We are a survey company and build our own field equipment. Our crews map quarries, pipelines and farmland, often where there is no strip to land on. A multirotor covers too little ground on a charge, and a hand-launched plane needs an open run for landing. We need an unmanned electric fixed-wing aircraft that takes off and lands vertically and carries a downward-looking mapping camera between the two.

Two people bring it in a van, put it together beside the track with hand tools and often leave it standing in the sun. They also change its batteries while it stands on rough ground. Damaged sections must be replaceable singly.

We build 40 a year. This is a premium tool, judged by the field days it saves, but moulds must pay for themselves at that number. The maker is our own small-series workshop. It has no room for laying up composites and can afford only simple, one-sided forming tools.

| Need | Target or limit |
|---|---|
| Payload | 1 kg |
| Take-off mass with full payload | 18 kg wanted, 25 kg at most |
| Flight on one charge | 90 minutes at least, 3 hours wanted |
| Greatest lift in hover, sea level | 1.5 times take-off weight or more |
| Flight loads | 3.8 g, and full control deflection at 30 m/s |
| Supply | 44.4 V nominal, to suit our chargers |
| Span | 4 m at most |
| Longest piece when taken apart | 1.8 m |
| Height above ground of blades that turn at take-off | 200 mm or more |
| Slope it stands on, with or without batteries | 5 degrees, any direction |
| Climate | Air from -15 to 40 °C, parked in full sun, dust; no flying in rain |

The designer's answer:

**Two kinds of propeller**

Hover wants large, flat-pitched propellers, and cruise wants a steep one. My first question is whether one set can do both by tilting. A 22-inch lift propeller with 168 mm of pitch, at its top speed of 6,600 rpm, screws forward at 0.168 × 110 = 18.5 m/s. I want to cruise at about 20 m/s, so it would give little or no thrust there. A steeper blade would cost hover power, and each tilting motor would need a bearing and a lock in its thrust path. I take four fixed lift rotors and one pusher, whose 305 mm pitch at 6,500 rpm reaches 33 m/s.

The 18 kg wanted doesn't survive the first parts list. Two 44.4 V packs of 16.5 Ah weigh 5.8 kg, and I estimate 20.5 kg with cables and a 420 g camera, or 21.1 kg with full payload. Each rotor then carries about 50 N. Ideal power for a disc of 0.245 m² is 460 W; with a figure of merit of 0.63 that makes 730 W, or 1.4 N·m at 5,000 rpm. Thrust and torque grow with the square of speed, so at 6,600 rpm lift is 1.74 times 20.5 kg, and torque is 2.4 N·m. The motor gives 0.046 × 57 A = 2.6 N·m. It drives directly, without gears. The rotors hang below the booms, where thrust pushes each bell toward its motor, and only the slower inflow meets the boom.

A third pack is tempting for endurance. It would bring the aircraft to 24 kg and the lift reserve to 1.49, just under the limit, so I stay with two.

**Keeping blades, tail and wing apart**

Two booms, 1,050 mm apart, each carry two rotors 1,150 mm apart. The front discs clear the wing's leading edge by about 160 mm; the rear ones clear its trailing edge by 100 and the tail's leading edge by 86. The rotors' middle lies at station 135 (millimetres behind the wing root's leading edge), and the packs' place brings the estimated centre of gravity to 124.

The pusher sits behind the pod, between the booms. In the nose, its current would run beside the compass. The booms carry an inverted-V tail past it: two panels and two servos replace a tailplane and two fins.

A boom is a 25 × 1.5 mm carbon tube. A lift motor's 95 N design load, 500 mm ahead of the front saddle, gives 47.5 N·m, or about 88 MPa beside the saddle's pin hole, before that hole's stress concentration. The slot for the harness lies in the boom's side, centred where this load's bending stress is zero. Aluminium mounts hold the tubes 50 mm deep, bonded and cross-pinned so that the rotor axes stay true. Each mount is also the box for its speed controller, with the lid as heat sink.

**Where to cut a 3.5 m wing**

Two halves would each be 1.75 m long before any joiner sticks out, and the joint would sit where bending is greatest. I cut it in three. At 3.8 g an outer wing pulls up with 180 N, net of its own weight, 530 mm from its root: 95 N·m at the joint. A 25 × 1.5 mm square aluminium tube takes that at about 95 MPa. A round one of the same width and wall would see 155 MPa and couldn't hold the wing's angle by itself. Three 12 mm plywood ribs pass the moment to the round carbon spar. At the pod the 28 mm square centre spar carries 180 × 1.038 = 187 N·m, or about 162 MPa; there the centre wing's own lift and the booms' weight roughly cancel.

Each boom hangs in two split saddles under a nylon end rib. Over 210 mm that rib changes length by about 0.8 mm between assembly and -15 °C, and the carbon hardly does. So only the front saddle is fixed to the boom; the rear one lets it slide until its cap is tightened.

**Skins that lie in the sun**

Without composite lay-up, I form 0.8 mm ASA on one-sided tools and bond it to rigid foam. I take 80 °C for a sunlit skin. Sixty kelvin at 90 × 10⁻⁶ is 0.54 % of growth, most of which the carbon spars prevent. Over an open 25 mm slot the bare skin buckles at 0.38 %. Solid foam would cure that at a cost in mass. I pocket the cores from below and leave a closed roof at least 2 mm thick in the wing, glued all over to the upper skin; with foam of 70 MPa the strip then holds to about 1.6 %. The tail's underside sees low sun, so its pockets are only 12.5 mm wide.

**Other pieces and how they're made**

The pod is doubly curved and full of bosses. Sintered PA12 needs no mould, so I make it in bonded sections under 400 mm long. Tail roots, servo covers and end ribs follow the same route. Saddles and mounts are milled. Lids, shelf and landing bow are laser-cut aluminium; the bow is then bent four times, and it is too long for our tumbler, so its edges are brushed by hand. Plywood serves for flat parts inside, and sawn spruce for control surfaces.

At 30 m/s a tail flap 536 mm long and 55 mm in chord needs 551 Pa × 0.536 × 0.055² × 0.4, about 0.36 N·m, taking 0.4 as hinge coefficient. Servo arm and horn lever are nearly equal. The servo is rated 0.35 N·m and peaks at 1.05. The ailerons have the same chord, are shorter and need less.

Each boom has a 100 A fuse. All drives pass one loop key in the pod's side, fitted last; control electronics are fed ahead of it. The booms' cables run in the cores' channels, drop into a fairing between the saddles and enter the boom. Every field joint that cables cross has a plug on a slack lead.

**Standing, rigging and service**

Three feet don't rock: a bow in front, 682 mm in track, and one leg at station 340. The leg is that far aft because removing the packs moves the centre of gravity back to about 214. The rigging order is centre wing, packs, booms, outer wings, tail, and then propellers. Servos come out downward with their covers; power board and avionics leave through the hatch.

**Check against the brief**

- Payload 1 kg: met; included in the 21.1 kg. Hover then takes about 1.43 N·m from each lift motor, just over its rated 1.4, so it must stay short; how short at 40 °C is to be worked out.
- Mass: 25 kg met by estimate; the 18 kg wanted is missed by about 3 kg.
- Endurance: 1,465 Wh, less 15 % reserve and two minutes' hover, leaves 1,140 Wh. At a lift-to-drag ratio of 12 and 65 % drive efficiency, cruise takes about 550 W: 2 hours. Ninety minutes is met on paper with warm packs, but not shown at -15 °C; 3 hours is missed. To be flown. Longer flight needs more cells and 18 kg needs fewer, so I ask the buyer: will 2 hours at 21.1 kg do?
- Hover lift: 1.7 times weight at 15 °C, but 1.69 × 288 / 313 = 1.56 at 40 °C, too near 1.5 to count as met before weighing, and only for seconds at a time, as each boom then takes 90 A through its 100 A fuse; thrust to be tested. At 3,000 m it falls to about 1.26, which leaves little for control. A blown boom fuse stops two rotors and drops the aircraft, so 100 A fuses sit there (90 / 100 = 90 %, and only for seconds), where 80 A ones would be an eighth over their rating; their hold in a hot pod has to be checked, and so have the booms' leads and 90 A plugs behind them.
- 3.8 g and 30 m/s: the joiner holds, with at most 116 MPa across its bolt hole against 240 for 6061-T6, and so, briefly, do the tail servos, above their rated torque but at a third of their peak. The carbon tubes aren't shown to hold until their makers' strengths are set against these loads, with the tail's side load at the boom's slot; the outer spar sees 180 × 0.336 = 60 N·m at its outermost rib, or 183 MPa; the bonded joints are to be load-tested.
- 44.4 V: met.
- Span: 3.5 m, met.
- Longest piece: a boom, 1,603 mm, met.
- Blade height: about 250 mm at the rear rotors, met. A pusher blade pointing down is only about 80 mm up, so the pusher must stay stopped on the ground: the autopilot must be set to withhold its throttle until the aircraft hovers clear, and again before landing.
- Slope: about 8 degrees with packs out, met by estimate; to be checked on scales. With packs out and only one outer wing on, someone must hold it, so the crew's instructions must have packs go in before the outer wings and come out after them, as in the rigging order; its stand on one wing is still to be checked on 5 degrees.
- Climate: upper skins met by calculation if the foam keeps at least half of its 70 MPa at 80 °C, still to be confirmed. Lower wing skins, at 50 °C in the shade, are strained 0.27 % against 0.30 % over the widest pocket. That is too thin to count as met without a test in the sun, above all beside each aileron servo, where a strip about 29 mm wide has no foam behind it. Over the pod, the cables' way leaves 56 mm of the centre skin bare; it buckles at 0.38 × (25 / 56)² = 0.08 %, so it will ripple, though the pod covers it. In a hot closed van these skins may ripple until they cool. They need narrower pockets and foam behind both bare places, which isn't in the model yet. Dust in the motors, which are open for cooling, and cold packs at -15 °C are to be tested.
- Hard landings: to be drop-tested; the single rear leg carries two thirds of the weight.
- Sections replaceable singly: met for hatch, wings, booms, tail halves and legs, which unbolt with hand tools; missed for the pod's three bonded sections, which need screwed seams.
- Cost: not costed, nor is it worked out yet whether the forming tools pay for themselves at 40 a year.

design.py (build123d, millimetres) builds the pieces and their assembly, and ends with product, the parts list, where each made piece names the folder of its shop programs. Its other words: bodies: what moves as one, the first standing still; joins: how the copies of a body hold; joints: a tree, each at 0 in the pose drawn; loops: pins that close a linkage; cables: drawn only; order: each copy with the way it comes from, and how far; show: about six seconds of the product at work; yearly: how many are made in a year; spec: the ratings, loads, sizes and flows of such a product; drives: what moves each axis; tools: tool points with their payload; balances: it walks, flies, swims or balances. Part 1 of 4:

FILE: design.py
import functools
import math
from bisect import bisect
from itertools import accumulate

from build123d import *


# Airframe axes: x to port, y aft of the wing root's leading edge, z above the booms' centre line.
SIDES = (1, -1)  # port, starboard
BOND, SLIP = 0.1, 0.3  # glue line, and play of a sintered hole

# Wing: a flat underside, and one straight wedge for the last part of every section
WING_Z, WING_SET = 52, 3  # underside at the leading edge, and its angle to the booms
CENTRE_HALF, ROOT_CHORD, ROOT_THICK = 548, 330, 55
PANEL_LENGTH, TIP_CHORD, TIP_THICK, SWEEP, DROOP = 1020, 240, 39, 150, 1.35
WEDGE, WEDGE_HIGH, EDGE_THICK = 68, 23, 1.8
SKIN, BUTT = 0.8, 0.15  # wall, and what a skin stops short of its neighbour
# Upswept tip: distance out, rise, cant, leading edge, chord, thickness
TIP = [(0, 0, 0, SWEEP, TIP_CHORD, TIP_THICK), (46, 17, 22, 166, 227, 29), (86, 39, 33, 199, 201, 20), (119, 64, 39, 243, 167, 14), (145, 89, 44, 299, 122, 9), (165, 109, 46, 361, 71, 5.5), (179, 124, 48, 420, 22, 3.5)]
TIP_WALL, TIP_NOSE, SPIGOT = 1.3, 2.5, 12
SPAR_Y, SPAR_Z, SPAR_SIDE, SPAR_BORE, SPAR_HALF = 140, 24, 28, 25.4, 544  # square centre spar
REAR_SPAR_Y, REAR_SPAR_Z, REAR_SPAR_D = 215, 16, 10
JOINER_SIDE, JOINER_WALL, JOINER_CORNER, JOINER_REACH, JOINER_NOSE = 25, 1.5, 2, 200, 12
JOINER_SLEEVE = (10, 21.5)  # slides into the joiner's raw bore, and is bedded in epoxy round the bolt
DOWEL_D, DOWEL_SEAT, DOWEL_IN, DOWEL_OUT = 8, 8.4, 50, 106  # the dowel has the joiner's play
PANEL_SPAR_D, PANEL_SPAR_ROOT, PANEL_SPAR_TIP = 22, (1.5, 85, 27), (1017, 210, 19)
PLY, ROOT_PLY, RIB_RIM = 3, 12, 6
PANEL_RIB_X, YOKE_AHEAD, YOKE_ENDS = (ROOT_PLY / 2, DOWEL_OUT - ROOT_PLY / 2, JOINER_REACH - ROOT_PLY / 2), 24, (227, 162)
# Cores of rigid foam, pocketed from below to spanwise webs under a closed roof; each upper skin is bonded all over that roof, which keeps it smooth in the sun
CORE_WEB, CORE_ROOF, CORE_CORNER, CORE_SHORT, CORE_BAYS = 4, 2, 6.2, 12, 3
CENTRE_WEBS, TAIL_WEBS = (8, 37, 66, 95, 123.9, 156.1, 182, 204, 233, 262, 291, 309), (32, 48.5, 65, 81.5, 98, 114.5)  # the tail's stand close, as a low sun reaches its underside
PANEL_TIES, SERVO_ROOM, SPAR_SLOT, ROOT_POCKET_END = (345, 488, 645, 825), (660, 765), 16, 68
HARNESS_ROOF, LEAD_ROOF, SERVO_ROOF, TAIL_ROOF = 32, 27, 19, 4.5
TAIL_SERVO_ROOM = ((56, 2), (27, 5.8))  # width and roof of the room for frame and servo, and of that for plug and leads
BOOM_RIB_X, POD_RIB_WIDE = 498, 16
WING_BOLT_X, WING_BOLTS = 40, ((60, 35), (240, 20))  # station and height of each washer's seat
SLEEVE_D, SKIN_BOLT_HOLE, BOLT_WELL, WASHER = 9, 10, 12.5, (12, 6.4, 1.6)
LOCK_X, LOCK_SEAT = 510, 42  # bolt through spar and joiner
ROOT_PLUG_Y, ROOT_PLUG_Z, HARNESS_Y, HARNESS_WAY = 169, 20, 85, (38, 14)  # lanes of the aileron's lead and the boom's harness
WING_COVER, WING_COVER_X, HAND_HOLE = (56, 30, 1.2), 515, 20  # over the hole through which the harness is led down to the boom
NOTCH_HALF, NOTCH_DEEP = 32, 16  # harness way in the leading edge, under the hatch

# Control surfaces
FLAP_CHORD, HINGE_GAP, HINGE_SPAR, FLAP_BEVEL = 55, 1.8, 10, 1.5
AILERON_X, AILERON_LENGTH, AILERON_HINGES, AILERON_ROD = 735, 460, (-190, -60, 60, 190), 85
AILERON_SPAR_LENGTH, END_GAP, ROUTED = 469, 2, 3.5  # a router leaves this radius in the skins' corners
HINGE_D, HINGE_SHANK = 3, 12
SERVO_LONG, SERVO_THICK, SERVO_TALL, SERVO_NECK = 30, 10, 35, 6
SERVO_MID, SERVO_Z, SERVO_EARS, SERVO_EAR_X = -9, 5, 36, -15  # case centre from the output; ear holes
ARM_LENGTH, ARM_THICK, LINK_X, LINK_LONG, BALL_WIDE = 18, 2.5, 4.75, 18, 6
COVER, COVER_THICK, COVER_X, BAY, COVER_SCREWS = (63, 54), 2, -19.5, (47, 46), (55, 36)
BLISTER_R, BLISTER_WIDE, BLISTER_EDGE, BLISTER_WALL, BLISTER_X, BLISTER_AHEAD = 24, 18, 5, 1.2, 2.25, 4.5
HORN_PEGS, HORN_PEG_D, HORN_DROP = (9, 19), 3, 13

# Inverted-V tail; u runs along a panel from the apex to the boom
TAIL_Y, TAIL_SLOPE, TAIL_CHORD, TAIL_THICK, TAIL_WEDGE = 1075, 28.5, 190, 17, 13.6
TAIL_SKIN_U, TAIL_CORE_START, TAIL_SERVO_U, TAIL_ROD = (30, 570), 120, 64, 60
TAIL_SKIN_EXTRA = 0.1  # the shallow tail skins thin less in forming than the wing's
TAIL_HINGES_U = (48, 210, 380, 545)
TAIL_SPAR_Y, TAIL_SPAR_D = 26, 8
ROOT_D, ROOT_FRONT, ROOT_SEAT, COLLAR_Y, COLLAR_Z, COLLAR_HALF = 31, -40, 35, -31, -20, 6
TAIL_BOLT_Y, TAIL_BOLT_HALF, BOOM_END_LONG = -12, 16, 57  # bolt through root and boom
STRAP_THICK, STRAP_WIDE, STRAP_LEG, STRAP_BEND, STRAP_SCREW_U, STRAP_SCREW_Y = 1.5, 50, 29, 2, 21, (52, 80)
APEX_PIN_Y, APEX_PIN_Z = (38, 105), -2

# Booms, saddles and motor mounts
BOOM_X, BOOM_D, BOOM_BORE, ROTOR_Y = 525, 25, 22, (-440, 710)
SADDLE_Y, SADDLE_TOP = (60, 270), 36
SADDLE_FLOAT = 1.5  # nylon grows with heat and carbon doesn't: the front saddle places a boom, which slides in the rear one until it is clamped
CLAMP_WIDE, CLAMP_LONG, CLAMP_HIGH, CLAMP_GAP, CLAMP_CORNER = 44, 24, 15, 0.5, 3
CLAMP_SCREW_X, CLAMP_SEAT, COUNTERBORE, SEAT_EDGE, LEAD_IN = 17, 10.5, 7.5, 0.6, 0.5
SADDLE_PILOT_D, SADDLE_PILOT_X, SADDLE_PILOT_DEEP = 18, 3, 10  # a saddle's pilot lies outboard, so a boom bolts on only at its own side
FAIRING_WIDE, FAIRING_WALL, FAIRING_LOW, FAIRING_SHELF = 46, 1.2, -10, 15.2
MOUNT_WIDE, MOUNT_HALF, MOUNT_HIGH, MOUNT_CORNER, MOUNT_SHOULDER, MOUNT_FLOOR, LID_THICK = 50, 53, 30, 10, 4, 3, 2
FERRULE_D, FERRULE_LONG, CABLE_WAY, MOUNT_INLET = 29, 50, 20, 10  # each boom is bonded two diameters deep
PIN_D, PIN_HOLE, MOUNT_PIN, SADDLE_PIN = 3, 3.05, 28, 16  # the pins set the rotors' axes
CHAMBERS, CHAMBER_CORNER, LID_SCREWS, DRAINS = ((45, 76), (30, 96)), 4.5, (40, 88), (36, 64)
MOTOR_PCD, MOTOR_PILOT, LEAD_SLOT, LEAD_SLOT_Y, LEAD_NOTCH = 30, 12, (14, 7), 42, (11, 11, 3.5)  # the leads leave a motor at its side
ESC, ESC_Y, ESC_SCREWS = (39, 67, 19), -3, 50
BOOM_SLOT, BOOM_SLOT_Y, LINER_WALL = (52, 13), 218, 0.8  # the harness enters the boom's side, where bending leaves it unstressed
BOOM_PLUG_Y, BOOM_PLUG_X, BOOM_SIGNAL_X = 146, -6, 13
SERVO_PLUG, BOOM_SIGNAL, MICRO_GRIP = (10, 7, 17), (11, 9, 17), 10  # Micro-Fit
LEAD_PLUG, LEAD_GRIP, LEAD_PLUG_X = (9, 4, 12), 6, -38  # in the leads of servos and pitot probe

# Motors: bell diameter, stator diameter, stack, base height, top of the ring, propeller seat
LIFT_MOTOR, CRUISE_MOTOR = (68, 61, 15, 9, 28, 37), (50, 42, 30, 9, 51, 62)
SHAFT_D, MOTOR_BEARING = 8, (16, 5)  # 688 bearings
RETAINER_D, RETAINER_BORE, END_FLOAT = 9.8, 10.4, 0.1  # holds the hanging bell by the inner ring of the first bearing
LIFT_STATOR, CRUISE_STATOR = (24, 2.6, 7), (12, 3.6, 3)  # teeth, their width, and the depth of the yoke, in insulated 0.2 mm sheets
LIFT_RING, CRUISE_RING = (28, 1.5), (14, 2)  # magnets, and the wall of the steel behind them
TOOTH_SHOE, SLOT_MOUTH, COIL_GAP, AIR_GAP, MAGNET_GAP = 1, 2, 0.5, 0.4, 2
# Propellers: radius, chord and thickness of each blade section
LIFT_BLADE = [(11, 17, 5), (35, 27, 4.8), (70, 42, 4.5), (110, 46, 4), (170, 39, 3), (230, 27, 2.2), (265, 18, 1.6), (279, 9, 1.2)]
CRUISE_BLADE = [(12, 21, 13), (40, 33, 10), (80, 42, 7.5), (125, 44, 6), (180, 35, 4.2), (228, 23, 2.8), (251, 17, 2), (260, 12, 1.6)]
LIFT_PITCH, CRUISE_PITCH, LIFT_HUB, CRUISE_HUB, PROP_SCREWS = 168, 305, (30, 7), (36, 18), 18
PROP_ANGLES, PUSHER_ANGLE = (59, 30, 48, 9), 54  # port front, port rear, starboard front, starboard rear
THRUST_Z, CROSS_THICK, CROSS_PCD, OUTLET_R = 8, 4, 60, 28

# Pod: station, half width, bottom, top, height of the widest line, fullness above and below it
POD = [(-565, 1.5, -81.5, -78.5, -80, 2.3, 2.4), (-540, 18, -90, -64, -77, 2.4, 3), (-500, 42, -97, -43, -72, 2.4, 3.5),
       (-440, 67, -102, -13, -65, 2.5, 4), (-375, 82, -103, 15, -59, 2.6, 4.2), (-290, 88, -103, 45, -55, 3, 4.2),
       (-190, 88, -103, 67, -53, 3.3, 4.2), (-90, 86, -101, 77, -51, 3.5, 4.2), (0, 83, -98, 79, -49, 3.6, 4.2),
       (80, 79, -94, 77, -45, 3.6, 4.2), (155, 72, -90, 71, -38, 3.5, 4), (222, 62, -76, 62, -23, 3.2, 3.3),
       (300, 48, -51, 51, -4, 2.6, 2.5), (368, 37, -29, 45, THRUST_Z, 2, 2)]
NOSE_SEAM, MID_SEAM, POD_END, WALL, LAP, SEAM_GAP = -375, 0, 368, 1.6, 10, 0.5
HATCH_Z, HATCH_SCREW_Y, HATCH_LIP = (-21, -3), (-280, -125), 5  # height of the hatch's edge, front and rear
HATCH_GAP, HATCH_CORNER, HATCH_CORNER_R = 1.2, 30, 32.5  # the seam runs round the front corners, whose centre lies so far in
FRAME_THICK, FRAME_DEEP, FIREWALL, RAIL = 3, 6, 9, (7, 8)
PITOT, PITOT_LENGTH = (-84, -222, 15), 118
AERIAL, AERIAL_LEAN, AERIAL_LENGTH, AERIAL_BASE = (-73, -50, -95), 33, 54, (14, 10, 8)  # flange, flats and height of the base
SWITCH = (78, 120, -46)
KEY_AT, KEY, KEY_PITCH, KEY_GRIP, KEY_LEAD, KEY_RECESS = (66, 46, -48), (44, 22, 36), 22, 10, 8, (54, 32)  # arming key in the port side

# Inside the pod, all
TRAY_Z, TRAY_HALF, TRAY_Y, STOP_Y, BEARER_Y = -84, 68.5, (-245, -2), -229, (-135, -17)
PACK, PACK_Y, PACK_LOOP, PACK_PAD = (62, 220, 90), -215, (20, 8, 40), (96, 20, 4)  # puts the centre of gravity near station 120
PACK_STRAP_Y, PACK_STRAP, PACK_SLIDE = (-180, -120), (20, 1.5), 138
GUARD_X, GUARD_Y, GUARD_HIGH, GUARD_TABS = 67, (-235, -5), 48, (-205, -115, -35)
STOP_SCREW_X, STOP_TRAVEL, TRAY_SLOT_X, TRAY_SLOT_Y = 30, 6, 31, (-205, -187, -110, -85, -60, -35)
PITOT_PLUG_Y = -152
DECK_Z, DECK_Y, DECK_HALF, POST_X, POST_Y = 16, -54, 77.5, 73, 34
BOARD_HALF, BOARD_Y, BOARD_THICK, BOARD_CORNER, BOARD_LIFT = 66, (-56, 134), 2, 3, 5  # places on the board are measured from DECK_Y
BOARD_HOLES = [(s * 61, y) for y in (-10, 54, 106) for s in SIDES]
FUSE_Y, FUSE_PITCH, FUSE_BLADE, FUSE_BODY, FUSE_WASHER = 4, 30, (12, 41, 0.8), (12, 16, 8), (10, 5.3, 1)  # MIDI fuse, ISO 8820-5
STUD_X, STUD_Y, LUG_THICK, LUG_LONG, LUG_BARREL = (-10, 7), 50, 1.5, 24, 8.5  # terminals of the arming socket's leads
# Heavy plugs: size of the socket, the plug's grip, pitch and diameter of the pins
AS150, XT90, XT60 = ((32, 17, 36), 32, 16, 6), ((21, 10.5, 30), 22, 11, 4.7), ((16, 8, 18), 16, 7.2, 3)
# Along the board's front edge: name of socket and plug, their kind and place, the fuse and its place
POWER_SOCKETS = {"starboard pack": ("Pack", AS150, -49.5, "Main fuse", -49.5), "port pack": ("Pack", AS150, -16.5, "Main fuse", -20),
                 "starboard boom": ("Power", XT90, 12.5, "Boom fuse", 10), "port boom": ("Power", XT90, 35, "Boom fuse", 30), "cruise": ("Cruise", XT60, 56, "Cruise fuse", 49)}
# Latching JST sockets, no two alike: name, poles and place; XA stands upright, GH opens aft at the rear edge
WING_SOCKETS = {"port wing": ("Port wing", 9, -48, 41), "starboard wing": ("Starboard wing", 11, -48, 32)}
REAR_SOCKETS = {"outputs": ("Signal", 10, 0), "avionics": ("Avionics", 12, -22), "payload": ("Payload", 8, 22)}
XA, GH = ({poles: (pitch * (poles - 1) + ends, *body) for poles in range(8, 13)} for pitch, ends, body in ((2.5, 5, (6.4, 7.8)), (1.25, 4.5, (4.3, 5))))
JST, JST_GRIP = GH[10], 3.5
SHELF_Z, SHELF_THICK, SHELF_Y, SHELF_SCREWS = -22, 2, (86, 300), ((35, 95), (25, 212))
PILOT, PILOT_Y, PILOT_PAD, PILOT_PORTS = (44, 84, 22), 150, 4, 8
RADIO, RADIO_AT, CRUISE_ESC, CRUISE_ESC_Y, UNIT_SCREWS = (30, 57, 13), (-38, 138), (35, 70, 16), 263, 44
RECEIVER, RECEIVER_AT = (44, 44, 13), (0, -445, -62)
CAMERA, CAMERA_Y, CAMERA_BAY, CAMERA_PLATE, CAMERA_SCREWS = (70, 62, 42), 112, (76, 68), (104, 84, 2), (92, 60)
BAY_Z, REBATE = -95, 2
BUFFER, BUFFERS, WINDOW_D, GASKET = (10, 15), (56, 48), 44, 3

# Landing gear
BELLY_Z, GEAR_Y = -104, -300
BOW_THICK, BOW_WIDE, BOW_END_WIDE, BOW_BEND, BOW_SLOPE = 6, 44, 14, 18, 43
BOW_TOP, BOW_TRACK, BOW_END_Z = 105, 341, -356  # half widths on the bar's centre line
BOW_BOLTS, BOW_PAD_HALF, BOW_KNEE, WEB = (80, 24), 60, 9, 4
LEG_Y, LEG_D, LEG_BORE, LEG_END_Z, LEG_PAD_Z = 340, 14, 10, -327, -45  # 16 degrees behind the centre of gravity with the packs out
SOCKET_D, SOCKET_BORE, SOCKET_FLANGE, SOCKET_PCD, SOCKET_UP, SOCKET_DOWN, SOCKET_DEEP = 20, 14.1, (38, 3), 29, 30, 14, 40
SHOE_R, FOOT_R, FOOT_DISC, CAP_DEEP, STRETCH = 8.5, 9, 2, 18, 0.94  # the rubber caps are made undersize

# Fasteners: head diameter and height, width across flats, pitch
SOCKET_HEAD, BUTTON_HEAD, TAPPING_HEAD = {2: (3.8, 2), 3: (5.5, 3), 4: (7, 4), 6: (10, 6)}, {3: (5.7, 1.65), 4: (7.6, 2.2), 5: (9.5, 2.75)}, {2.2: (4.2, 1.8), 2.9: (5.5, 2.4)}
FLATS, PITCH, CLEAR = {2: 4, 3: 5.5, 4: 7, 5: 8, 6: 10, 8: 13}, {2: 0.4, 3: 0.5, 4: 0.7, 6: 1, 8: 1.25}, {2: 2.2, 3: 3.4, 4: 4.5, 5: 5.3, 6: 6.6}
INSERT_LONG, PILOT_HOLE, WASHER_M4 = {3: 6, 4: 8, 6: 10}, {2.2: 1.7, 2.9: 2.3}, (9, 4.3, 0.8)


def sin(degrees):
    return math.sin(math.radians(degrees))


def cos(degrees):
    return math.cos(math.radians(degrees))


def tan(degrees):
    return math.tan(math.radians(degrees))


# Sizes that follow from the others
FOOT_BASE, FOOT_STEP = LEG_Y - GEAR_Y, LEG_END_Z - BOW_END_Z
STANCE = math.degrees(math.atan2(FOOT_STEP, FOOT_BASE) + math.asin((SHOE_R - FOOT_R) / math.hypot(FOOT_BASE, FOOT_STEP)))  # nose up on its three feet
TAIL_LENGTH, APEX_Z = BOOM_X / cos(TAIL_SLOPE), BOOM_X * tan(TAIL_SLOPE)
CENTRE_SKIN_X, PANEL_SKIN_X, TAIL_SKIN_X = (BUTT - CENTRE_HALF, CENTRE_HALF - BUTT), (BUTT, PANEL_LENGTH - BUTT), (TAIL_SKIN_U[0] + BUTT, TAIL_SKIN_U[1] - BUTT)
TAIL_HINGE_Y = TAIL_CHORD - FLAP_CHORD
HINGE_SWEEP = math.degrees(math.atan2(SWEEP + TIP_CHORD - ROOT_CHORD, PANEL_LENGTH))
AILERON_Y = ROOT_CHORD + AILERON_X * tan(HINGE_SWEEP) - FLAP_CHORD / cos(HINGE_SWEEP)
WEDGE_SLOPE = math.degrees(math.atan2(WEDGE_HIGH - EDGE_THICK, WEDGE * cos(HINGE_SWEEP)))
FLAP_SLOPE = math.degrees(math.atan2(TAIL_WEDGE - EDGE_THICK, 2 * WEDGE))
PACK_Z, BOARD_Z = TRAY_Z + PLY, DECK_Z + PLY + BOARD_LIFT
PACK_END, SHELF_TOP = PACK_Y + PACK[1], SHELF_Z + SHELF_THICK
MOUNT_TOP, MOUNT_PIN_Y = MOUNT_HIGH / 2, MOUNT_HALF + FERRULE_LONG / 2
TAIL_BOOM_Y = (ROTOR_Y[1] + MOUNT_HALF, TAIL_Y + ROOT_SEAT)
POWER_PINS = {use: (x, BOARD_Y[0] + kind[0][2] - 5) for use, (_, kind, x, *_) in POWER_SOCKETS.items()}
FUSE_BOLTS = [(x, FUSE_Y + way * FUSE_PITCH / 2) for *_, x in POWER_SOCKETS.values() for way in (-1, 1)]

AIR = Pos(0, 0, SHOE_R - BOW_END_Z * cos(STANCE) + GEAR_Y * sin(STANCE)) * Rot(-STANCE, 0, 0)
ON_WING = Pos(0, 0, WING_Z) * Rot(-WING_SET, 0, 0)
WING = AIR * ON_WING
PANEL = {s: WING * Pos(s * CENTRE_HALF, 0, 0) * Rot(0, s * DROOP, 0) for s in SIDES}
TAIL = {s: AIR * Pos(0, TAIL_Y, APEX_Z) * Rot(0, s * TAIL_SLOPE, 0) for s in SIDES}
BOOM = {s: AIR * Pos(s * BOOM_X, 0, 0) for s in SIDES}
ON_AILERON = Pos(AILERON_X, AILERON_Y, 0) * Rot(0, 0, HINGE_SWEEP)
FLIP, TO_AFT, TO_NOSE, TO_X = Rot(180, 0, 0), Rot(-90, 0, 0), Rot(90, 0, 0), {s: Rot(0, 90 * s, 0) for s in SIDES}
ON_AERIAL = Pos(AERIAL) * Rot(0, 180 + AERIAL_LEAN, 0)
ADD, CUT, KEEP = Mode.ADD, Mode.SUBTRACT, Mode.INTERSECT
UP, DOWN = (Align.CENTER, Align.CENTER, Align.MIN), (Align.CENTER, Align.CENTER, Align.MAX)


def span(x, y, z):
    """A block between two values on each axis."""
    return Solid.make_box(*(abs(b - a) for a, b in (x, y, z)), Plane((min(x), min(y), min(z))))


def rod(start, end, d):
    start, end = Vector(start), Vector(end)
    return Solid.make_cylinder(d / 2, (end - start).length, Plane(start, z_dir=end - start))


def grid(width, length):
    return [(i * width / 2, j * length / 2) for i in (-1, 1) for j in (-1, 1)]


def ring(diameter, count, start=45):
    return [(diameter / 2 * cos(start + 360 * k / count), diameter / 2 * sin(start + 360 * k / count)) for k in range(count)]


def mirrored(part):
    with BuildPart() as other:
        add(part)
        mirror(about=Plane.YZ, mode=Mode.REPLACE)
    return other.part


# ---------------------------------------------------------------- aerofoils

def wing_lines(chord, thick, wedge=(WEDGE, WEDGE_HIGH, EDGE_THICK)):
    """Control points of the upper and the lower surface from the nose aft: cubic curves, then one straight."""
    long, high, edge = wedge
    nose, crest, start = 0.29 * thick, 0.3 * chord, chord - long
    run = start - crest
    upper = [(0, nose), (0, nose + 0.45 * (thick - nose)), (0.4 * crest, thick), (crest, thick), (crest + 0.35 * run, thick),
             (start - 0.3 * run, high + 0.3 * run * (high - edge) / long), (start, high), (chord, edge)]
    return upper, [(0, nose), (0, 0.35 * nose), (0.06 * chord, 0), (0.2 * chord, 0), (chord, 0)]


def tail_lines():
    """A symmetric section, parallel where the servo cover lies."""
    half, start = TAIL_THICK / 2, TAIL_CHORD - WEDGE
    upper = [(0, 0), (0, 0.6 * half), (14, half), (36, half), (56, half), (76, half), (94, half), (103, half),
             (start - 9, TAIL_WEDGE / 2 + 9 * tan(FLAP_SLOPE)), (start, TAIL_WEDGE / 2), (TAIL_CHORD, EDGE_THICK / 2)]
    return upper, [(y, -z) for y, z in upper]


def inward(line, depth):
    """The control points moved square to the surface, toward the inside of the section."""
    way = math.copysign(1, line[1][1] - line[0][1])
    normals = [Vector(b[1] - a[1], a[0] - b[0]).normalized() * way for a, b in zip(line, line[1:])]
    moves = [(p + q) / (1 + p.dot(q)) for p, q in zip([normals[0], *normals], [*normals, normals[-1]])]
    return [(y + depth * m.X, z + depth * m.Y) for (y, z), m in zip(line, moves)]


def surface(line, plane, inset=0, end=None):
    """The edges of one surface on a plane; end shortens or lengthens its straight."""
    line = inward(line, inset)
    (y0, z0), (y1, z1) = line[-2:]
    line[-1] = (y1, z1) if end is None else (end, z0 + (z1 - z0) * (end - y0) / (y1 - y0))
    points = [plane.from_local_coords(p) for p in line]
    curves = [Edge.make_line(points[k], points[k + 3]) if abs(line[k][1] - line[k + 3][1]) < 1e-6 else Edge.make_bezier(*points[k:k + 4]) for k in range(0, len(line) - 2, 3)]
    return [*curves, Edge.make_line(*points[-2:])]


def foil(lines, plane, inset=0, end=None):
    upper, lower = (surface(line, plane, inset, end) for line in lines)
    return Face(Wire([*upper, Edge.make_line(upper[-1] @ 1, lower[-1] @ 1), *lower]))


def skin_face(line, plane, inset, end):
    """A surface less the glue line at its nose."""
    nose, *rest = surface(line, plane, inset, end)
    return [nose.trim(BOND / nose.length, 1), *rest]


def skin_section(line, plane, end=None):
    outer, inner = skin_face(line, plane, 0, end), skin_face(line, plane, SKIN, end)
    return Face(Wire([*outer, Edge.make_line(outer[-1] @ 1, inner[-1] @ 1), *inner, Edge.make_line(inner[0] @ 0, outer[0] @ 0)]))


def height(line, y, depth=0):
    """Of a surface at y behind its nose, or of a line so deep under an upper one."""
    points = [edge @ (k / 24) + (edge % (k / 24)).cross(Vector(0, 0, depth)) for edge in surface(line, Plane.XY) for k in range(25)]
    a, b = next((a, b) for a, b in zip(points, points[1:]) if a.X <= y < b.X)
    return a.Y + (b.Y - a.Y) * (y - a.X) / (b.X - a.X)


def station(x, nose=0):
    """The plane of a section at x along the span."""
    return Plane((x, nose, 0), x_dir=(0, 1, 0), z_dir=(1, 0, 0))


def panel_at(x):
    """Leading edge, chord and thickness of the outer panel."""
    f = x / PANEL_LENGTH
    return SWEEP * f, ROOT_CHORD + (TIP_CHORD - ROOT_CHORD) * f, ROOT_THICK + (TIP_THICK - ROOT_THICK) * f


def panel_spar_at(x):
    root, tip = Vector(PANEL_SPAR_ROOT), Vector(PANEL_SPAR_TIP)
    return root + (tip - root) * ((x - root.X) / (tip.X - root.X))


def wedge_high(aft_of_hinge):
    return EDGE_THICK + (FLAP_CHORD - aft_of_hinge) * (WEDGE_HIGH - EDGE_THICK) / WEDGE


def flap_half(aft_of_hinge):
    return EDGE_THICK / 2 + (FLAP_CHORD - aft_of_hinge) * tan(FLAP_SLOPE)


def window(lines, front, rear, nose=0):
    """A lightening and cable window that leaves a rim along both surfaces."""
    stations = [y - nose for y in (rear, (front + rear) / 2, front)]
    floor = height(lines[1], front - nose) + RIB_RIM + SKIN
    with BuildSketch() as hole:
        Polygon((front, floor), (rear, floor), *[(nose + y, height(lines[0], y) - RIB_RIM - SKIN) for y in stations], align=None)
        fillet(hole.vertices(), 4)
    return hole.sketch


ROOT_LINES, TAIL_LINES = wing_lines(ROOT_CHORD, ROOT_THICK), tail_lines()
RIB_INSET, RIB_SHORT = SKIN + BOND, 14  # a rib ends before the skins meet
AILERON_Z = wedge_high(HINGE_GAP) / 2
POD_RIB_WINDOW, POD_RIB_WAYS = (11, 47), ((HARNESS_Y, 26), (ROOT_PLUG_Y, 16))  # station and diameter of the ways for the XT90 and the Micro-Fit plug


# ---------------------------------------------------------------- foam cores, all
# A web is given by its station at the root and at the tip. Pockets, channels and the spar's groove open downward; only the yokes' slots go right through.

def between(front, rear, x0, x1):
    """Corners of the room between two webs."""
    def face(web, way, x):
        return x, web[0] + (web[1] - web[0]) * x / PANEL_LENGTH + way * CORE_WEB / 2

    return [face(front, 1, x0), face(front, 1, x1), face(rear, -1, x1), face(rear, -1, x0)]


def pockets_of(webs, ties):
    """One pocket between each two webs and each two cross ties."""
    return [between(*pair, a + CORE_WEB / 2, b - CORE_WEB / 2) for a, b in zip(ties, ties[1:]) for pair in zip(webs, webs[1:])]


def core_pocket(corners):
    with BuildSketch() as pocket:
        Polygon(*corners, align=None)
        fillet(pocket.vertices(), min(CORE_CORNER, *(edge.length / 2 - BOND / 2 for edge in pocket.edges())))
    return pocket.sketch


def vault_centres(corners, section_at):
    """Centres of the four round corners of a pocket's ceiling, on one plane that follows the wing's top; section_at(x) gives leading edge, chord and thickness."""
    plan = [Vector(corner) for corner in corners]
    normals = [Vector(0, 0, 1).cross(b - a).normalized() for a, b in zip(plan, [*plan[1:], plan[0]])]
    centres = []
    for corner, p, q in zip(plan, [normals[-1], *normals], normals):
        x, y, _ = corner + (p + q) * (CORE_CORNER / (1 + p.dot(q)))
        nose, chord, thick = section_at(x)
        centres.append(Vector(x, y, height(wing_lines(chord, thick)[0], y - nose, RIB_INSET + CORE_ROOF + CORE_CORNER)))
    up = (centres[2] - centres[0]).cross(centres[3] - centres[1])
    return [centre - Vector(0, 0, up.dot(centre - min(centres, key=up.dot)) / up.Z) for centre in centres]


def vault(corners, centres):
    """A pocket whose sloping ceiling is rounded into its walls."""
    a, b, c, _ = centres
    with BuildPart() as room:
        with BuildSketch(Plane.XY.offset(-CORE_CORNER)):
            Polygon(*corners, align=None)
        extrude(amount=2 * ROOT_THICK)
        split(bisect_by=Plane(a, z_dir=(b - a).cross(c - a)).offset(CORE_CORNER), keep=Keep.BOTTOM)
        fillet(room.edges().sort_by(Axis.Z)[4:], CORE_CORNER)
    return room.part


def hollowed(blank, vaults, channels, grooves):
    """A vault is its corners and its ceiling's centres, a channel its corners and the height of its level roof, a groove the ends of its axis and its diameter."""
    with BuildPart() as core:
        add(blank)
        for corners, roof in channels:
            extrude(Pos(0, 0, roof) * core_pocket(corners), ROOT_THICK, dir=(0, 0, -1), mode=CUT)
        for start, end, d in grooves:
            along = Vector(end) - Vector(start)
            with BuildSketch(Plane(start, x_dir=Vector(0, 0, 1).cross(along), z_dir=along)), Locations((0, -ROOT_THICK / 2)):
                SlotCenterToCenter(ROOT_THICK, d, rotation=90)
            extrude(amount=along.length, mode=CUT)
        if vaults:
            add([vault(*shape) for shape in vaults], mode=CUT)
    return core.part


def even_ties(half):
    return [(2 * k / CORE_BAYS - 1) * (half - CORE_WEB / 2) for k in range(CORE_BAYS + 1)]


CENTRE_CORE_X, TAIL_CORE_U = (WING_BOLT_X + POD_RIB_WIDE / 2, BOOM_RIB_X), (TAIL_CORE_START, TAIL_SKIN_U[1] - SPIGOT + 2)
MIDDLE_CORE_HALF, BAY_CORE_U = WING_BOLT_X - POD_RIB_WIDE / 2 - BOND, (TAIL_SKIN_U[0] + SPIGOT - 2, TAIL_CORE_START + BOND)
CENTRE_CORE_HALF, TAIL_CORE_HALF, BAY_CORE_HALF = ((b - a) / 2 - BOND for a, b in (CENTRE_CORE_X, TAIL_CORE_U, BAY_CORE_U))
PANEL_CORE_X = (ROOT_PLY + BOND, PANEL_LENGTH - SPIGOT - BOND)
STRAIGHT_WEBS, PAST = [(y, y) for y in CENTRE_WEBS], 2 * CORE_CORNER  # a channel runs out past the core's end


def straight_core_cuts(ties):
    """Channels for the boom's harness, the spar, the aileron's lead and the rear spar."""
    webs, reach = STRAIGHT_WEBS, ties[-1] + CORE_WEB / 2 + PAST
    roofs = {2: HARNESS_ROOF, 4: SPAR_Z + SPAR_SIDE / 2 + BOND, 5: LEAD_ROOF, 7: REAR_SPAR_Z + REAR_SPAR_D / 2 + 1}
    vaults = [(corners, vault_centres(corners, lambda x: panel_at(0))) for corners in pockets_of(webs, ties)]
    return vaults, [(between(webs[k], webs[k + 1], -reach, reach), roof) for k, roof in roofs.items()], []


def straight_core(half, cuts):
    with BuildPart() as blank:
        extrude(foil(ROOT_LINES, station(-half), RIB_INSET, ROOT_CHORD - CORE_SHORT), 2 * half, dir=(1, 0, 0))
    return hollowed(blank.part, *cuts)


def centre_core_cuts():
    return straight_core_cuts(even_ties(CENTRE_CORE_HALF))


def make_centre_core():
    return straight_core(CENTRE_CORE_HALF, centre_core_cuts())


def middle_core_cuts():
    """Between its two ties a wide way leads the cables from the leading edge to their channels."""
    tie, side, rear = MIDDLE_CORE_HALF - CORE_WEB / 2, MIDDLE_CORE_HALF - CORE_WEB, CENTRE_WEBS[6] - CORE_WEB / 2
    vaults, channels, grooves = straight_core_cuts((-tie, tie))
    return vaults, [*channels, ([(-side, -PAST), (side, -PAST), (side, rear), (-side, rear)], LEAD_ROOF)], grooves


def make_middle_core():
    """Backs the skin between the pod ribs."""
    return straight_core(MIDDLE_CORE_HALF, middle_core_cuts())


def yoke_ends(number):
    return panel_spar_at(PANEL_RIB_X[number - 1]).Y - YOKE_AHEAD, YOKE_ENDS[number - 2]


def outer_core_cuts():
    """The webs fan with the taper; behind the spar, as far as the joiner reaches, they run straight."""
    def beside_spar(offset):
        return tuple(panel_spar_at(x).Y + offset for x in (0, PANEL_LENGTH))

    def fan(first, last, count):
        return [tuple(a + (b - a) * k / count for a, b in zip(first, last)) for k in range(count + 1)]

    def ahead_of_edge(far):
        return ROOT_CHORD - far, SWEEP + TIP_CHORD - far

    flank, half, (start, end), (_, dowel, joiner) = PANEL_SPAR_D / 2 + BOND + CORE_WEB / 2, ROOT_PLY / 2 + BOND, PANEL_CORE_X, PANEL_RIB_X
    front, rear = fan((CENTRE_WEBS[0], SWEEP + CENTRE_WEBS[0]), beside_spar(-flank), 2), fan(beside_spar(flank), ahead_of_edge(FLAP_CHORD - SPAR_FRONT + CORE_WEB / 2), 5)
    over_spar, wedge = [beside_spar(way * (SPAR_SLOT + CORE_WEB) / 2) for way in (-1, 1)], [rear[-1], *(ahead_of_edge(ROOT_CHORD - y) for y in CENTRE_WEBS[-2:])]
    edge = CORE_WEB / 2
    ties = [joiner + half + edge, *PANEL_TIES, end - edge]
    pockets = [*(corners for webs in (front, over_spar, rear) for corners in pockets_of(webs, ties)), *pockets_of(wedge, ties[:3])]
    for bay in ((start + edge, dowel - half - edge), (dowel + half + edge, joiner - half - edge)):
        pockets += [corners for webs in (front, over_spar, STRAIGHT_WEBS[4:]) for corners in pockets_of(webs, bay)]
    pockets.append(between(rear[0], STRAIGHT_WEBS[4], start + CORE_WEB, ROOT_POCKET_END))  # between spar and joiner
    webs, rise = STRAIGHT_WEBS, JOINER_REACH * tan(DROOP)
    channels = [(between(webs[4], webs[5], start - PAST, JOINER_REACH), SPAR_Z + JOINER_SIDE / 2 + rise + SLIP), (between(webs[5], webs[6], start - PAST, JOINER_REACH + 20), LEAD_ROOF),
                (between(webs[7], webs[8], start - PAST, DOWEL_OUT), REAR_SPAR_Z + DOWEL_D), (between(rear[1], rear[2], PANEL_TIES[0] - 20, SERVO_ROOM[0] + 20), SERVO_ROOF),
                (between(rear[0], rear[3], *SERVO_ROOM), SERVO_ROOF)]
    for number, x in ((2, dowel), (3, joiner)):
        y0, y1 = yoke_ends(number)
        channels.append(([(x - half, y0 - half), (x + half, y0 - half), (x + half, y1 + half), (x - half, y1 + half)], ROOT_THICK))
    return [(corners, vault_centres(corners, panel_at)) for corners in pockets], channels, [(panel_spar_at(start - PAST), panel_spar_at(end + PAST), PANEL_SPAR_D + 2 * BOND)]


def aileron_notch():
    with BuildSketch() as notch:
        with Locations(ON_AILERON * Pos(0, SPAR_FRONT - BOND + FLAP_CHORD)):
            RectangleRounded(AILERON_SPAR_LENGTH + 2 * CORE_CORNER, 2 * FLAP_CHORD, CORE_CORNER)
    return notch.sketch


@functools.cache
def make_left_outer_core():
    with BuildPart() as blank:
        loft([foil(wing_lines(chord, thick), station(x, nose), RIB_INSET, chord - CORE_SHORT) for x in PANEL_CORE_X for nose, chord, thick in [panel_at(x)]], ruled=True)
        extrude(aileron_notch(), ROOT_THICK, mode=CUT)
    return hollowed(blank.part, *outer_core_cuts())


def make_right_outer_core():
    return mirrored(make_left_outer_core())


def tail_groove(reach):
    return (-reach, TAIL_SPAR_Y, 0), (reach, TAIL_SPAR_Y, 0), TAIL_SPAR_D + 2 * BOND


def tail_core(half, cuts):
    with BuildPart() as blank:
        extrude(foil(TAIL_LINES, station(-half), RIB_INSET, TAIL_RIB_END), 2 * half, dir=(1, 0, 0))
    return hollowed(blank.part, *cuts)


def tail_core_cuts():
    """Its pockets have level roofs; the middle one runs through for the servo's lead."""
    webs, reach, ties = [(y, y) for y in TAIL_WEBS], TAIL_CORE_HALF + PAST, even_ties(TAIL_CORE_HALF)
    pockets = [*pockets_of(webs[:3], ties), between(webs[2], webs[3], -reach, reach), *pockets_of(webs[3:], ties)]
    return [], [(corners, TAIL_ROOF) for corners in pockets], [tail_groove(reach)]


def make_tail_core():
    return tail_core(TAIL_CORE_HALF, tail_core_cuts())


def tail_bay_core_cuts():
    reach = BAY_CORE_HALF + PAST
    rooms = [([(i * reach, TAIL_BAY_Y + j * wide / 2) for i, j in ((-1, -1), (1, -1), (1, 1), (-1, 1))], roof) for wide, roof in TAIL_SERVO_ROOM]
    return [], rooms, [tail_groove(reach)]


def make_tail_bay_core():
    """Backs the skins round the servo, between the apex cap and the tail core."""
    return tail_core(BAY_CORE_HALF, tail_bay_core_cuts())


# ---------------------------------------------------------------- centre wing

def pad_top(y):
    """Where the wing's underside lies above station y."""
    return WING_Z - y * tan(WING_SET)


def upper_skin_holes():
    """Centre and diameter of the holes over the wing bolts, the joiner bolts and the booms' harnesses."""
    port = [*((WING_BOLT_X, y, BOLT_WELL + 0.5) for y, _ in WING_BOLTS), (LOCK_X, SPAR_Y, 9), (WING_COVER_X, HARNESS_Y, HAND_HOLE)]
    return [(s * x, y, d) for s in SIDES for x, y, d in port]


def pad_notches():
    """Station, half length and inner edge of the notches that the saddle pads pass; the front one also passes the boom's harness."""
    front, rear = ([y / cos(WING_SET) + way * (CLAMP_LONG / 2 + 1.5) for way in (-1, 1)] for y in SADDLE_Y)
    return [((a + b) / 2, (b - a) / 2, BOOM_X - CLAMP_WIDE / 2 - 1) for a, b in ((front[0], HARNESS_Y + HARNESS_WAY[1] / 2), rear)]


def make_centre_upper_skin():
    with BuildPart() as skin:
        extrude(skin_section(ROOT_LINES[0], station(CENTRE_SKIN_X[0]), ROOT_CHORD), 2 * CENTRE_SKIN_X[1], dir=(1, 0, 0))
        for x, y, d in upper_skin_holes():
            add(rod((x, y, 0), (x, y, 2 * ROOT_THICK), d), mode=CUT)
    return skin.part


def make_centre_lower_skin():
    with BuildPart() as skin:
        extrude(skin_section(ROOT_LINES[1], station(CENTRE_SKIN_X[0]), ROOT_CHORD), 2 * CENTRE_SKIN_X[1], dir=(1, 0, 0))
        with BuildSketch():
            RectangleRounded(2 * NOTCH_HALF, 2 * NOTCH_DEEP, ROUTED)
            with Locations([(s * WING_BOLT_X, y) for s in SIDES for y, _ in WING_BOLTS]):
                Circle(SKIN_BOLT_HOLE / 2)
            for y, half, inner in pad_notches():
                with Locations([(s * CENTRE_HALF, y) for s in SIDES]):
                    RectangleRounded(2 * (CENTRE_HALF - inner), 2 * half, ROUTED)
        extrude(amount=ROOT_THICK, both=True, mode=CUT)
    return skin.part


def make_wing_cover():
    """Follows the wing's top, and its spigot enters the hole."""
    long, wide, thick = WING_COVER
    top = height(ROOT_LINES[0], HARNESS_Y)
    with BuildPart() as cover:
        extrude(foil(ROOT_LINES, station(-long / 2), -BOND - thick), long, dir=(1, 0, 0))
        extrude(foil(ROOT_LINES, station(-long / 2), -BOND), long, dir=(1, 0, 0), mode=CUT)
        with BuildSketch(Plane((0, HARNESS_Y, SPAR_Z))):
            RectangleRounded(long, wide, 10)
        extrude(amount=ROOT_THICK, mode=KEEP)
        add(rod((0, HARNESS_Y, top - 2), (0, HARNESS_Y, top + thick / 2), HAND_HOLE - 2 * SLIP))
    return cover.part


def centre_rib_holes():
    with BuildSketch() as holes:
        with Locations((SPAR_Y, SPAR_Z)):
            RectangleRounded(SPAR_SIDE + 2 * BOND, SPAR_SIDE + 2 * BOND, 1)
        with Locations((REAR_SPAR_Y, REAR_SPAR_Z)):
            Circle(REAR_SPAR_D / 2 + BOND)
    return holes.sketch


def make_pod_rib():  # hard rib whose web carries the pod's weight from two wing bolts to the spar
    half = POD_RIB_WIDE / 2
    with BuildPart() as pockets:
        for s in SIDES:
            extrude(foil(ROOT_LINES, station(s * PLY / 2), RIB_INSET + WALL, ROOT_CHORD - 2 * RIB_SHORT), half, dir=(s, 0, 0))
        add(span((-half - 2, half + 2), (SPAR_Y - 17, SPAR_Y + 17), (0, ROOT_THICK)), mode=CUT)
        add(rod((-half - 2, REAR_SPAR_Y, REAR_SPAR_Z), (half + 2, REAR_SPAR_Y, REAR_SPAR_Z), REAR_SPAR_D + 5), mode=CUT)
        for y, _ in WING_BOLTS:
            add(span((-half - 2, half + 2), (y - half, y + half), (0, ROOT_THICK)), mode=CUT)
    with BuildPart() as rib:
        extrude(foil(ROOT_LINES, station(-half), RIB_INSET, ROOT_CHORD - RIB_SHORT), POD_RIB_WIDE, dir=(1, 0, 0))
        add(pockets.part, mode=CUT)
        with BuildSketch(Plane.YZ):
            add(centre_rib_holes())
            add(window(ROOT_LINES, *POD_RIB_WINDOW))
            for y, d in POD_RIB_WAYS:
                with Locations((y, ROOT_PLUG_Z)):
                    Circle(d / 2)
        extrude(amount=half, both=True, mode=CUT)
        for y, seat in WING_BOLTS:
            add(rod((0, y, 0), (0, y, seat), SLEEVE_D + SLIP), mode=CUT)
            add(rod((0, y, seat), (0, y, 2 * ROOT_THICK), BOLT_WELL), mode=CUT)
    return rib.part

@functools.cache
def make_left_boom_rib():
    """Closes the centre wing's end, and carries the saddle pads, the joiner's mouth and the aileron's socket."""
    level, face = ON_WING.inverse(), Pos(CENTRE_HALF, 0, 0) * Rot(0, DROOP, 0)
    inner, web, pilot = BOOM_RIB_X, SPAR_HALF - 2, (SADDLE_PILOT_D - SLIP) / 2
    with BuildPart() as pocket:
        extrude(foil(ROOT_LINES, station(inner), RIB_INSET + WALL, ROOT_CHORD - 2 * RIB_SHORT), web - inner, dir=(1, 0, 0))
        add(span((inner, web), (SPAR_Y - 16, SPAR_Y + 16), (0, SPAR_Z + 16)), mode=CUT)
        add(rod((LOCK_X, SPAR_Y, SPAR_Z), (LOCK_X, SPAR_Y, ROOT_THICK), 13), mode=CUT)
        add(rod((inner, REAR_SPAR_Y, REAR_SPAR_Z), (web, REAR_SPAR_Y, REAR_SPAR_Z), REAR_SPAR_D + 4), mode=CUT)
        add(span((inner, web), (SADDLE_Y[1] - 7, SADDLE_Y[1] + 7), (0, ROOT_THICK)), mode=CUT)
    with BuildPart() as rib:
        extrude(foil(ROOT_LINES, station(inner), RIB_INSET, ROOT_CHORD - RIB_SHORT), CENTRE_HALF + 2 - inner, dir=(1, 0, 0))
        add(face * span((0, 10), (-10, ROOT_CHORD), (-10, 2 * ROOT_THICK)), mode=CUT)
        add(pocket.part, mode=CUT)
        for y in SADDLE_Y:
            with BuildSketch(Plane(level * Pos(BOOM_X, y, SADDLE_TOP))):
                RectangleRounded(CLAMP_WIDE, CLAMP_LONG, 3)
            extrude(amount=pad_top(y) - SADDLE_TOP + 3)
            for s in SIDES:
                add(level * rod((BOOM_X + s * CLAMP_SCREW_X, y, SADDLE_TOP), (BOOM_X + s * CLAMP_SCREW_X, y, SADDLE_TOP + INSERT_LONG[4] + 3), 5), mode=CUT)
            with Locations(level * Pos(BOOM_X + SADDLE_PILOT_X, y, SADDLE_TOP + 3 - SADDLE_PILOT_DEEP)):  # pilot for the saddle
                Cylinder(pilot, SADDLE_PILOT_DEEP - 3, align=UP)
                Cone(pilot - 1.5, pilot, 2, align=DOWN)
        with BuildSketch(), Locations((BOOM_X - 2, HARNESS_Y)):
            RectangleRounded(*HARNESS_WAY, 3)
        extrude(amount=RIB_INSET + WALL + 1, mode=CUT)
        add(rod((WING_COVER_X, HARNESS_Y, SPAR_Z), (WING_COVER_X, HARNESS_Y, ROOT_THICK), HAND_HOLE), mode=CUT)
        with BuildSketch(Plane.YZ.offset(inner)):
            add(centre_rib_holes())
        extrude(amount=SPAR_HALF - inner, mode=CUT)
        for x, extra in ((SPAR_HALF, 0), (CENTRE_HALF + 1, 3)):
            with BuildSketch(Plane.YZ.offset(x)), Locations((SPAR_Y, SPAR_Z)):
                Rectangle(SPAR_BORE + extra, SPAR_BORE + extra)
        loft(mode=CUT)  # lead-in for the joiner
        with Locations(Pos(SPAR_HALF, REAR_SPAR_Y, REAR_SPAR_Z) * TO_X[1]):
            Cone(DOWEL_SEAT / 2, DOWEL_D / 2 + 1.5, 5, align=UP, mode=CUT)
        with BuildSketch(Plane(face * Pos(1, ROOT_PLUG_Y, ROOT_PLUG_Z) * TO_X[-1])):
            Rectangle(SERVO_PLUG[0] + 2 * BOND, SERVO_PLUG[1] + 2 * BOND)
        extrude(amount=10, mode=CUT)
        add(rod((LOCK_X, SPAR_Y, 0), (LOCK_X, SPAR_Y, SPAR_Z), 5), mode=CUT)
        add(rod((LOCK_X, SPAR_Y, SPAR_Z), (LOCK_X, SPAR_Y, LOCK_SEAT), CLEAR[4]), mode=CUT)
        add(rod((LOCK_X, SPAR_Y, LOCK_SEAT), (LOCK_X, SPAR_Y, 2 * ROOT_THICK), 8.5), mode=CUT)
    return rib.part


def make_right_boom_rib():
    return mirrored(make_left_boom_rib())


def make_centre_spar():
    with BuildPart() as spar:
        with BuildSketch(Plane.YZ):
            RectangleRounded(SPAR_SIDE, SPAR_SIDE, 1.5)
            Rectangle(SPAR_BORE, SPAR_BORE, mode=CUT)
        extrude(amount=SPAR_HALF, both=True)
        with Locations([(s * LOCK_X, 0, 0) for s in SIDES]):
            Hole(CLEAR[4] / 2)
    return spar.part


def make_tube(d, bore, length):
    with BuildPart() as tube:
        with BuildSketch():
            Circle(d / 2)
            Circle(bore / 2, mode=CUT)
        extrude(amount=length)
    return tube.part


def make_rear_spar():
    with BuildPart() as spar:
        add(make_tube(REAR_SPAR_D, REAR_SPAR_D - 2, 2 * SPAR_HALF))
        with Locations((0, 0, 0), (0, 0, 2 * SPAR_HALF)):
            Hole(DOWEL_SEAT / 2, DOWEL_IN)
    return spar.part


def make_joiner_nose():  # leads the joiner into the spar
    inside = JOINER_SIDE - 2 * (JOINER_WALL + BOND)
    with BuildPart() as nose:
        with BuildSketch():
            RectangleRounded(JOINER_SIDE, JOINER_SIDE, JOINER_CORNER + 2)
        extrude(amount=JOINER_NOSE, taper=14)
        with BuildSketch():
            RectangleRounded(inside, inside, 1)
        extrude(amount=-JOINER_NOSE)
        Hole(JOINER_SIDE / 2 - 5)
    return nose.part


def make_wing_joiner():
    with BuildPart() as joiner:
        with BuildSketch(Plane.YZ):
            RectangleRounded(JOINER_SIDE, JOINER_SIDE, JOINER_CORNER)
            RectangleRounded(JOINER_SIDE - 2 * JOINER_WALL, JOINER_SIDE - 2 * JOINER_WALL, JOINER_CORNER - JOINER_WALL, mode=CUT)
        extrude(amount=JOINER_REACH, both=True)
        with Locations((LOCK_X - CENTRE_HALF, 0, 0)):
            Hole(CLEAR[4] / 2)
    return joiner.part


# ---------------------------------------------------------------- outer wings

def panel_skin(which):
    """The upper (0) or lower (1) skin, cut away for the aileron."""
    half, slope = AILERON_LENGTH / 2 + END_GAP, 0 if which else WEDGE_SLOPE
    with BuildPart() as skin:
        loft([skin_section(wing_lines(chord, thick)[which], station(x, nose)) for x in PANEL_SKIN_X for nose, chord, thick in [panel_at(x)]], ruled=True)
        with BuildSketch(Plane(ON_AILERON * Pos(0, FLAP_CHORD, EDGE_THICK) * Rot(-slope, 0, 0))):
            RectangleRounded(2 * half, 2 * (FLAP_CHORD + HINGE_GAP) / cos(slope), ROUTED)
        extrude(amount=5, both=True, mode=CUT)
    return skin.part


def servo_bay():
    """The opening under a servo, and the holes for its cover's screws."""
    with BuildSketch() as bay:
        RectangleRounded(*BAY, ROUTED)
        with Locations(grid(*COVER_SCREWS)):
            Circle(1.5)
    return bay.sketch


AILERON_BAY = ON_AILERON * Pos(COVER_X, SERVO_MID - AILERON_ROD, 0)


@functools.cache
def make_left_upper_skin():
    with BuildPart() as skin:
        add(panel_skin(0))
    return skin.part


@functools.cache
def make_left_lower_skin():
    with BuildPart() as skin:
        add(panel_skin(1))
        extrude(AILERON_BAY * servo_bay(), 5, both=True, mode=CUT)
    return skin.part


def make_right_upper_skin():
    return mirrored(make_left_upper_skin())


def make_right_lower_skin():
    return mirrored(make_left_lower_skin())


def panel_rib(number):
    """The root rib and two yokes, the same for both wings, pass the spar's moment to the joiner: 2 MPa of shear at 4 g"""
    x, slant = PANEL_RIB_X[number - 1], ROOT_PLY * tan(DROOP)
    nose, _, high = panel_at(x + ROOT_PLY / 2)
    edge = sum(panel_at(x - ROOT_PLY / 2)[:2])
    lines, spar = wing_lines(edge - nose, high), panel_spar_at(x)
    with BuildPart() as rib:
        with BuildSketch():
            add(foil(lines, Plane((nose, 0, 0)), RIB_INSET, edge - RIB_SHORT - nose))
            if number == 1:
                add(window(lines, nose + 16, spar.Y - YOKE_AHEAD, nose), mode=CUT)
            else:
                front, rear = yoke_ends(number)
                with Locations(((front + rear) / 2, 0)):
                    Rectangle(rear - front, 2 * ROOT_THICK, mode=KEEP)
            with Locations((spar.Y, spar.Z)):
                SlotCenterToCenter(ROOT_PLY / 8, PANEL_SPAR_D + 2 * BOND, mode=CUT)  # the spar passes aslant
            with Locations((SPAR_Y, SPAR_Z + x * tan(DROOP))):
                RectangleRounded(JOINER_SIDE + 2 * BOND, JOINER_SIDE + BOND + slant, 1.5, mode=CUT)
            if x < DOWEL_OUT:
                with Locations((REAR_SPAR_Y, REAR_SPAR_Z + x * tan(DROOP))):
                    Circle((DOWEL_SEAT + BOND) / 2, mode=CUT)
                add(window(lines, SPAR_Y + 20, REAR_SPAR_Y - 11, nose), mode=CUT)
        extrude(amount=ROOT_PLY / 2, both=True)
    return rib.part


def make_wing_rib_1():
    return panel_rib(1)


def make_wing_rib_2():
    return panel_rib(2)


def make_wing_rib_3():
    return panel_rib(3)


def tip_section(row, inset=0):
    out, rise, cant, nose, chord, thick = row
    edge = min(EDGE_THICK, thick / 3)
    long, high = WEDGE * chord / TIP_CHORD, edge + (WEDGE_HIGH - EDGE_THICK) * (thick - edge) / (TIP_THICK - EDGE_THICK)
    plane = Plane((PANEL_LENGTH + out, nose, rise), x_dir=(0, 1, 0), z_dir=(cos(cant), 0, sin(cant)))
    if inset:  # the room keeps back from the swept leading edge
        return foil(wing_lines(chord - TIP_NOSE, thick, (long, high, edge)), plane.shift_origin(plane.origin + (0, TIP_NOSE, 0)), inset, chord - TIP_NOSE - long * (2 * inset + 1) / high)
    return foil(wing_lines(chord, thick, (long, high, edge)), plane)


@functools.cache
def make_left_wing_tip():
    def spigot(x, inset, short):
        nose, chord, thick = panel_at(x)
        return foil(wing_lines(chord, thick), station(x, nose), inset, chord - short)

    start, spar, (out, rise, cant, *_) = PANEL_LENGTH - SPIGOT, panel_spar_at(PANEL_LENGTH), TIP[3]
    with BuildPart() as room:
        loft([tip_section(row, TIP_WALL) for row in TIP[:5]])
        add(span((start, PANEL_LENGTH + 2), (0, 2 * ROOT_CHORD), (-10, ROOT_THICK)), mode=CUT)
        add(Pos(PANEL_LENGTH + out, 0, rise) * Rot(0, -cant, 0) * span((3, 100), (0, 2 * ROOT_CHORD), (-50, 50)), mode=CUT)  # the slim end is solid
    with BuildPart() as tip:
        loft([tip_section(row) for row in TIP])
        add(room.part, mode=CUT)
        loft([spigot(x, RIB_INSET, RIB_SHORT) for x in (start, PANEL_LENGTH)], ruled=True)
        with BuildSketch(Plane.YZ.offset(start)):
            add(window(wing_lines(TIP_CHORD, TIP_THICK), SWEEP + 16, spar.Y - 15, SWEEP))
            add(window(wing_lines(TIP_CHORD, TIP_THICK), spar.Y + 15, SWEEP + TIP_CHORD - WEDGE, SWEEP))
        extrude(amount=SPIGOT + 3, mode=CUT)
        add(rod(panel_spar_at(start - 5), PANEL_SPAR_TIP, PANEL_SPAR_D + 2 * BOND), mode=CUT)
    return tip.part


def make_right_wing_tip():
    return mirrored(make_left_wing_tip())


# ---------------------------------------------------------------- control surfaces; x runs along the hinge, y aft of it

TAIL_FLAP_U = (TAIL_SKIN_U[0] + END_GAP, TAIL_SKIN_U[1] - END_GAP)
TAIL_SPAR_U = (TAIL_SKIN_U[0] + BOND, TAIL_SKIN_U[1] - BOND)
SPAR_FRONT = -HINGE_GAP - HINGE_SPAR
AILERON_SECTION = [(HINGE_GAP, FLAP_BEVEL), (HINGE_GAP + FLAP_BEVEL, 0), (FLAP_CHORD, 0), (FLAP_CHORD, EDGE_THICK),
                   (HINGE_GAP + FLAP_BEVEL, wedge_high(HINGE_GAP + FLAP_BEVEL)), (HINGE_GAP, 2 * AILERON_Z - FLAP_BEVEL)]
AILERON_SPAR_SECTION = [(SPAR_FRONT, RIB_INSET), (-HINGE_GAP, RIB_INSET), *[(y, wedge_high(y) - RIB_INSET - BOND / 2) for y in (-HINGE_GAP, SPAR_FRONT)]]
FLAP_TOP = [(FLAP_CHORD, EDGE_THICK / 2), (HINGE_GAP + FLAP_BEVEL, flap_half(HINGE_GAP + FLAP_BEVEL)), (HINGE_GAP, flap_half(HINGE_GAP) - FLAP_BEVEL)]
FLAP_SECTION = [*[(y, -z) for y, z in FLAP_TOP[::-1]], *FLAP_TOP]
TAIL_SPAR_SECTION = [(y, way * (flap_half(y) - RIB_INSET)) for y, way in ((SPAR_FRONT, -1), (-HINGE_GAP, -1), (-HINGE_GAP, 1), (SPAR_FRONT, 1))]
ON_FLAP = Pos(0, 0, -flap_half(0)) * Rot(FLAP_SLOPE, 0, 0)  # the underside of a tail flap
HOLE_D, PEG_DEEP = HINGE_D + BOND, 5


def wood_strip(section, ends, holes):
    """A sawn strip with drilled holes, each given by its start, direction and depth."""
    with BuildPart() as strip:
        with BuildSketch(Plane.YZ.offset(min(ends))):
            Polygon(*section, align=None)
        extrude(amount=abs(ends[1] - ends[0]))
        for start, way, depth in holes:
            add(rod(Vector(start) - Vector(way), Vector(start) + Vector(way) * depth, HOLE_D), mode=CUT)
    return strip.part


AILERON_HOLES = [*[((x, HINGE_GAP, AILERON_Z), (0, 1, 0), HINGE_SHANK + 1) for x in AILERON_HINGES], *[((0, y, 0), (0, 0, 1), PEG_DEEP) for y in HORN_PEGS]]
AILERON_SPAR_HOLES = [((x, -HINGE_GAP, AILERON_Z), (0, -1, 0), HINGE_SPAR + 2) for x in AILERON_HINGES]
TAIL_SPAR_HOLES = [((u, -HINGE_GAP, 0), (0, -1, 0), HINGE_SPAR + 2) for u in TAIL_HINGES_U]


def flap_holes(side):
    pegs = [(tuple((ON_FLAP * Pos(side * TAIL_SERVO_U, y, 0)).position), (0, -sin(FLAP_SLOPE), cos(FLAP_SLOPE)), PEG_DEEP) for y in HORN_PEGS]
    return [*[((side * u, HINGE_GAP, 0), (0, 1, 0), HINGE_SHANK + 1) for u in TAIL_HINGES_U], *pegs]


def make_aileron():
    return wood_strip(AILERON_SECTION, (-AILERON_LENGTH / 2, AILERON_LENGTH / 2), AILERON_HOLES)


def make_aileron_spar():
    return wood_strip(AILERON_SPAR_SECTION, (-AILERON_SPAR_LENGTH / 2, AILERON_SPAR_LENGTH / 2), AILERON_SPAR_HOLES)


def make_left_tail_flap():
    return wood_strip(FLAP_SECTION, TAIL_FLAP_U, flap_holes(1))


def make_right_tail_flap():
    return mirrored(make_left_tail_flap())


def make_tail_hinge_spar():
    return wood_strip(TAIL_SPAR_SECTION, TAIL_SPAR_U, TAIL_SPAR_HOLES)


def hinge_leaf(way, cheeks, bore):
    with BuildPart() as leaf:
        add(rod((0, way * HINGE_GAP, 0), (0, way * (HINGE_GAP + HINGE_SHANK), 0), HINGE_D))
        for x in cheeks:
            add(rod((x[0], 0, 0), (x[1], 0, 0), HINGE_D))
            add(span(x, (0, way * (HINGE_GAP + 1)), (-0.6, 0.6)))
        add(rod((-1.3, 0, 0), (1.3, 0, 0), bore or 1), mode=CUT if bore else ADD)
    return leaf.part
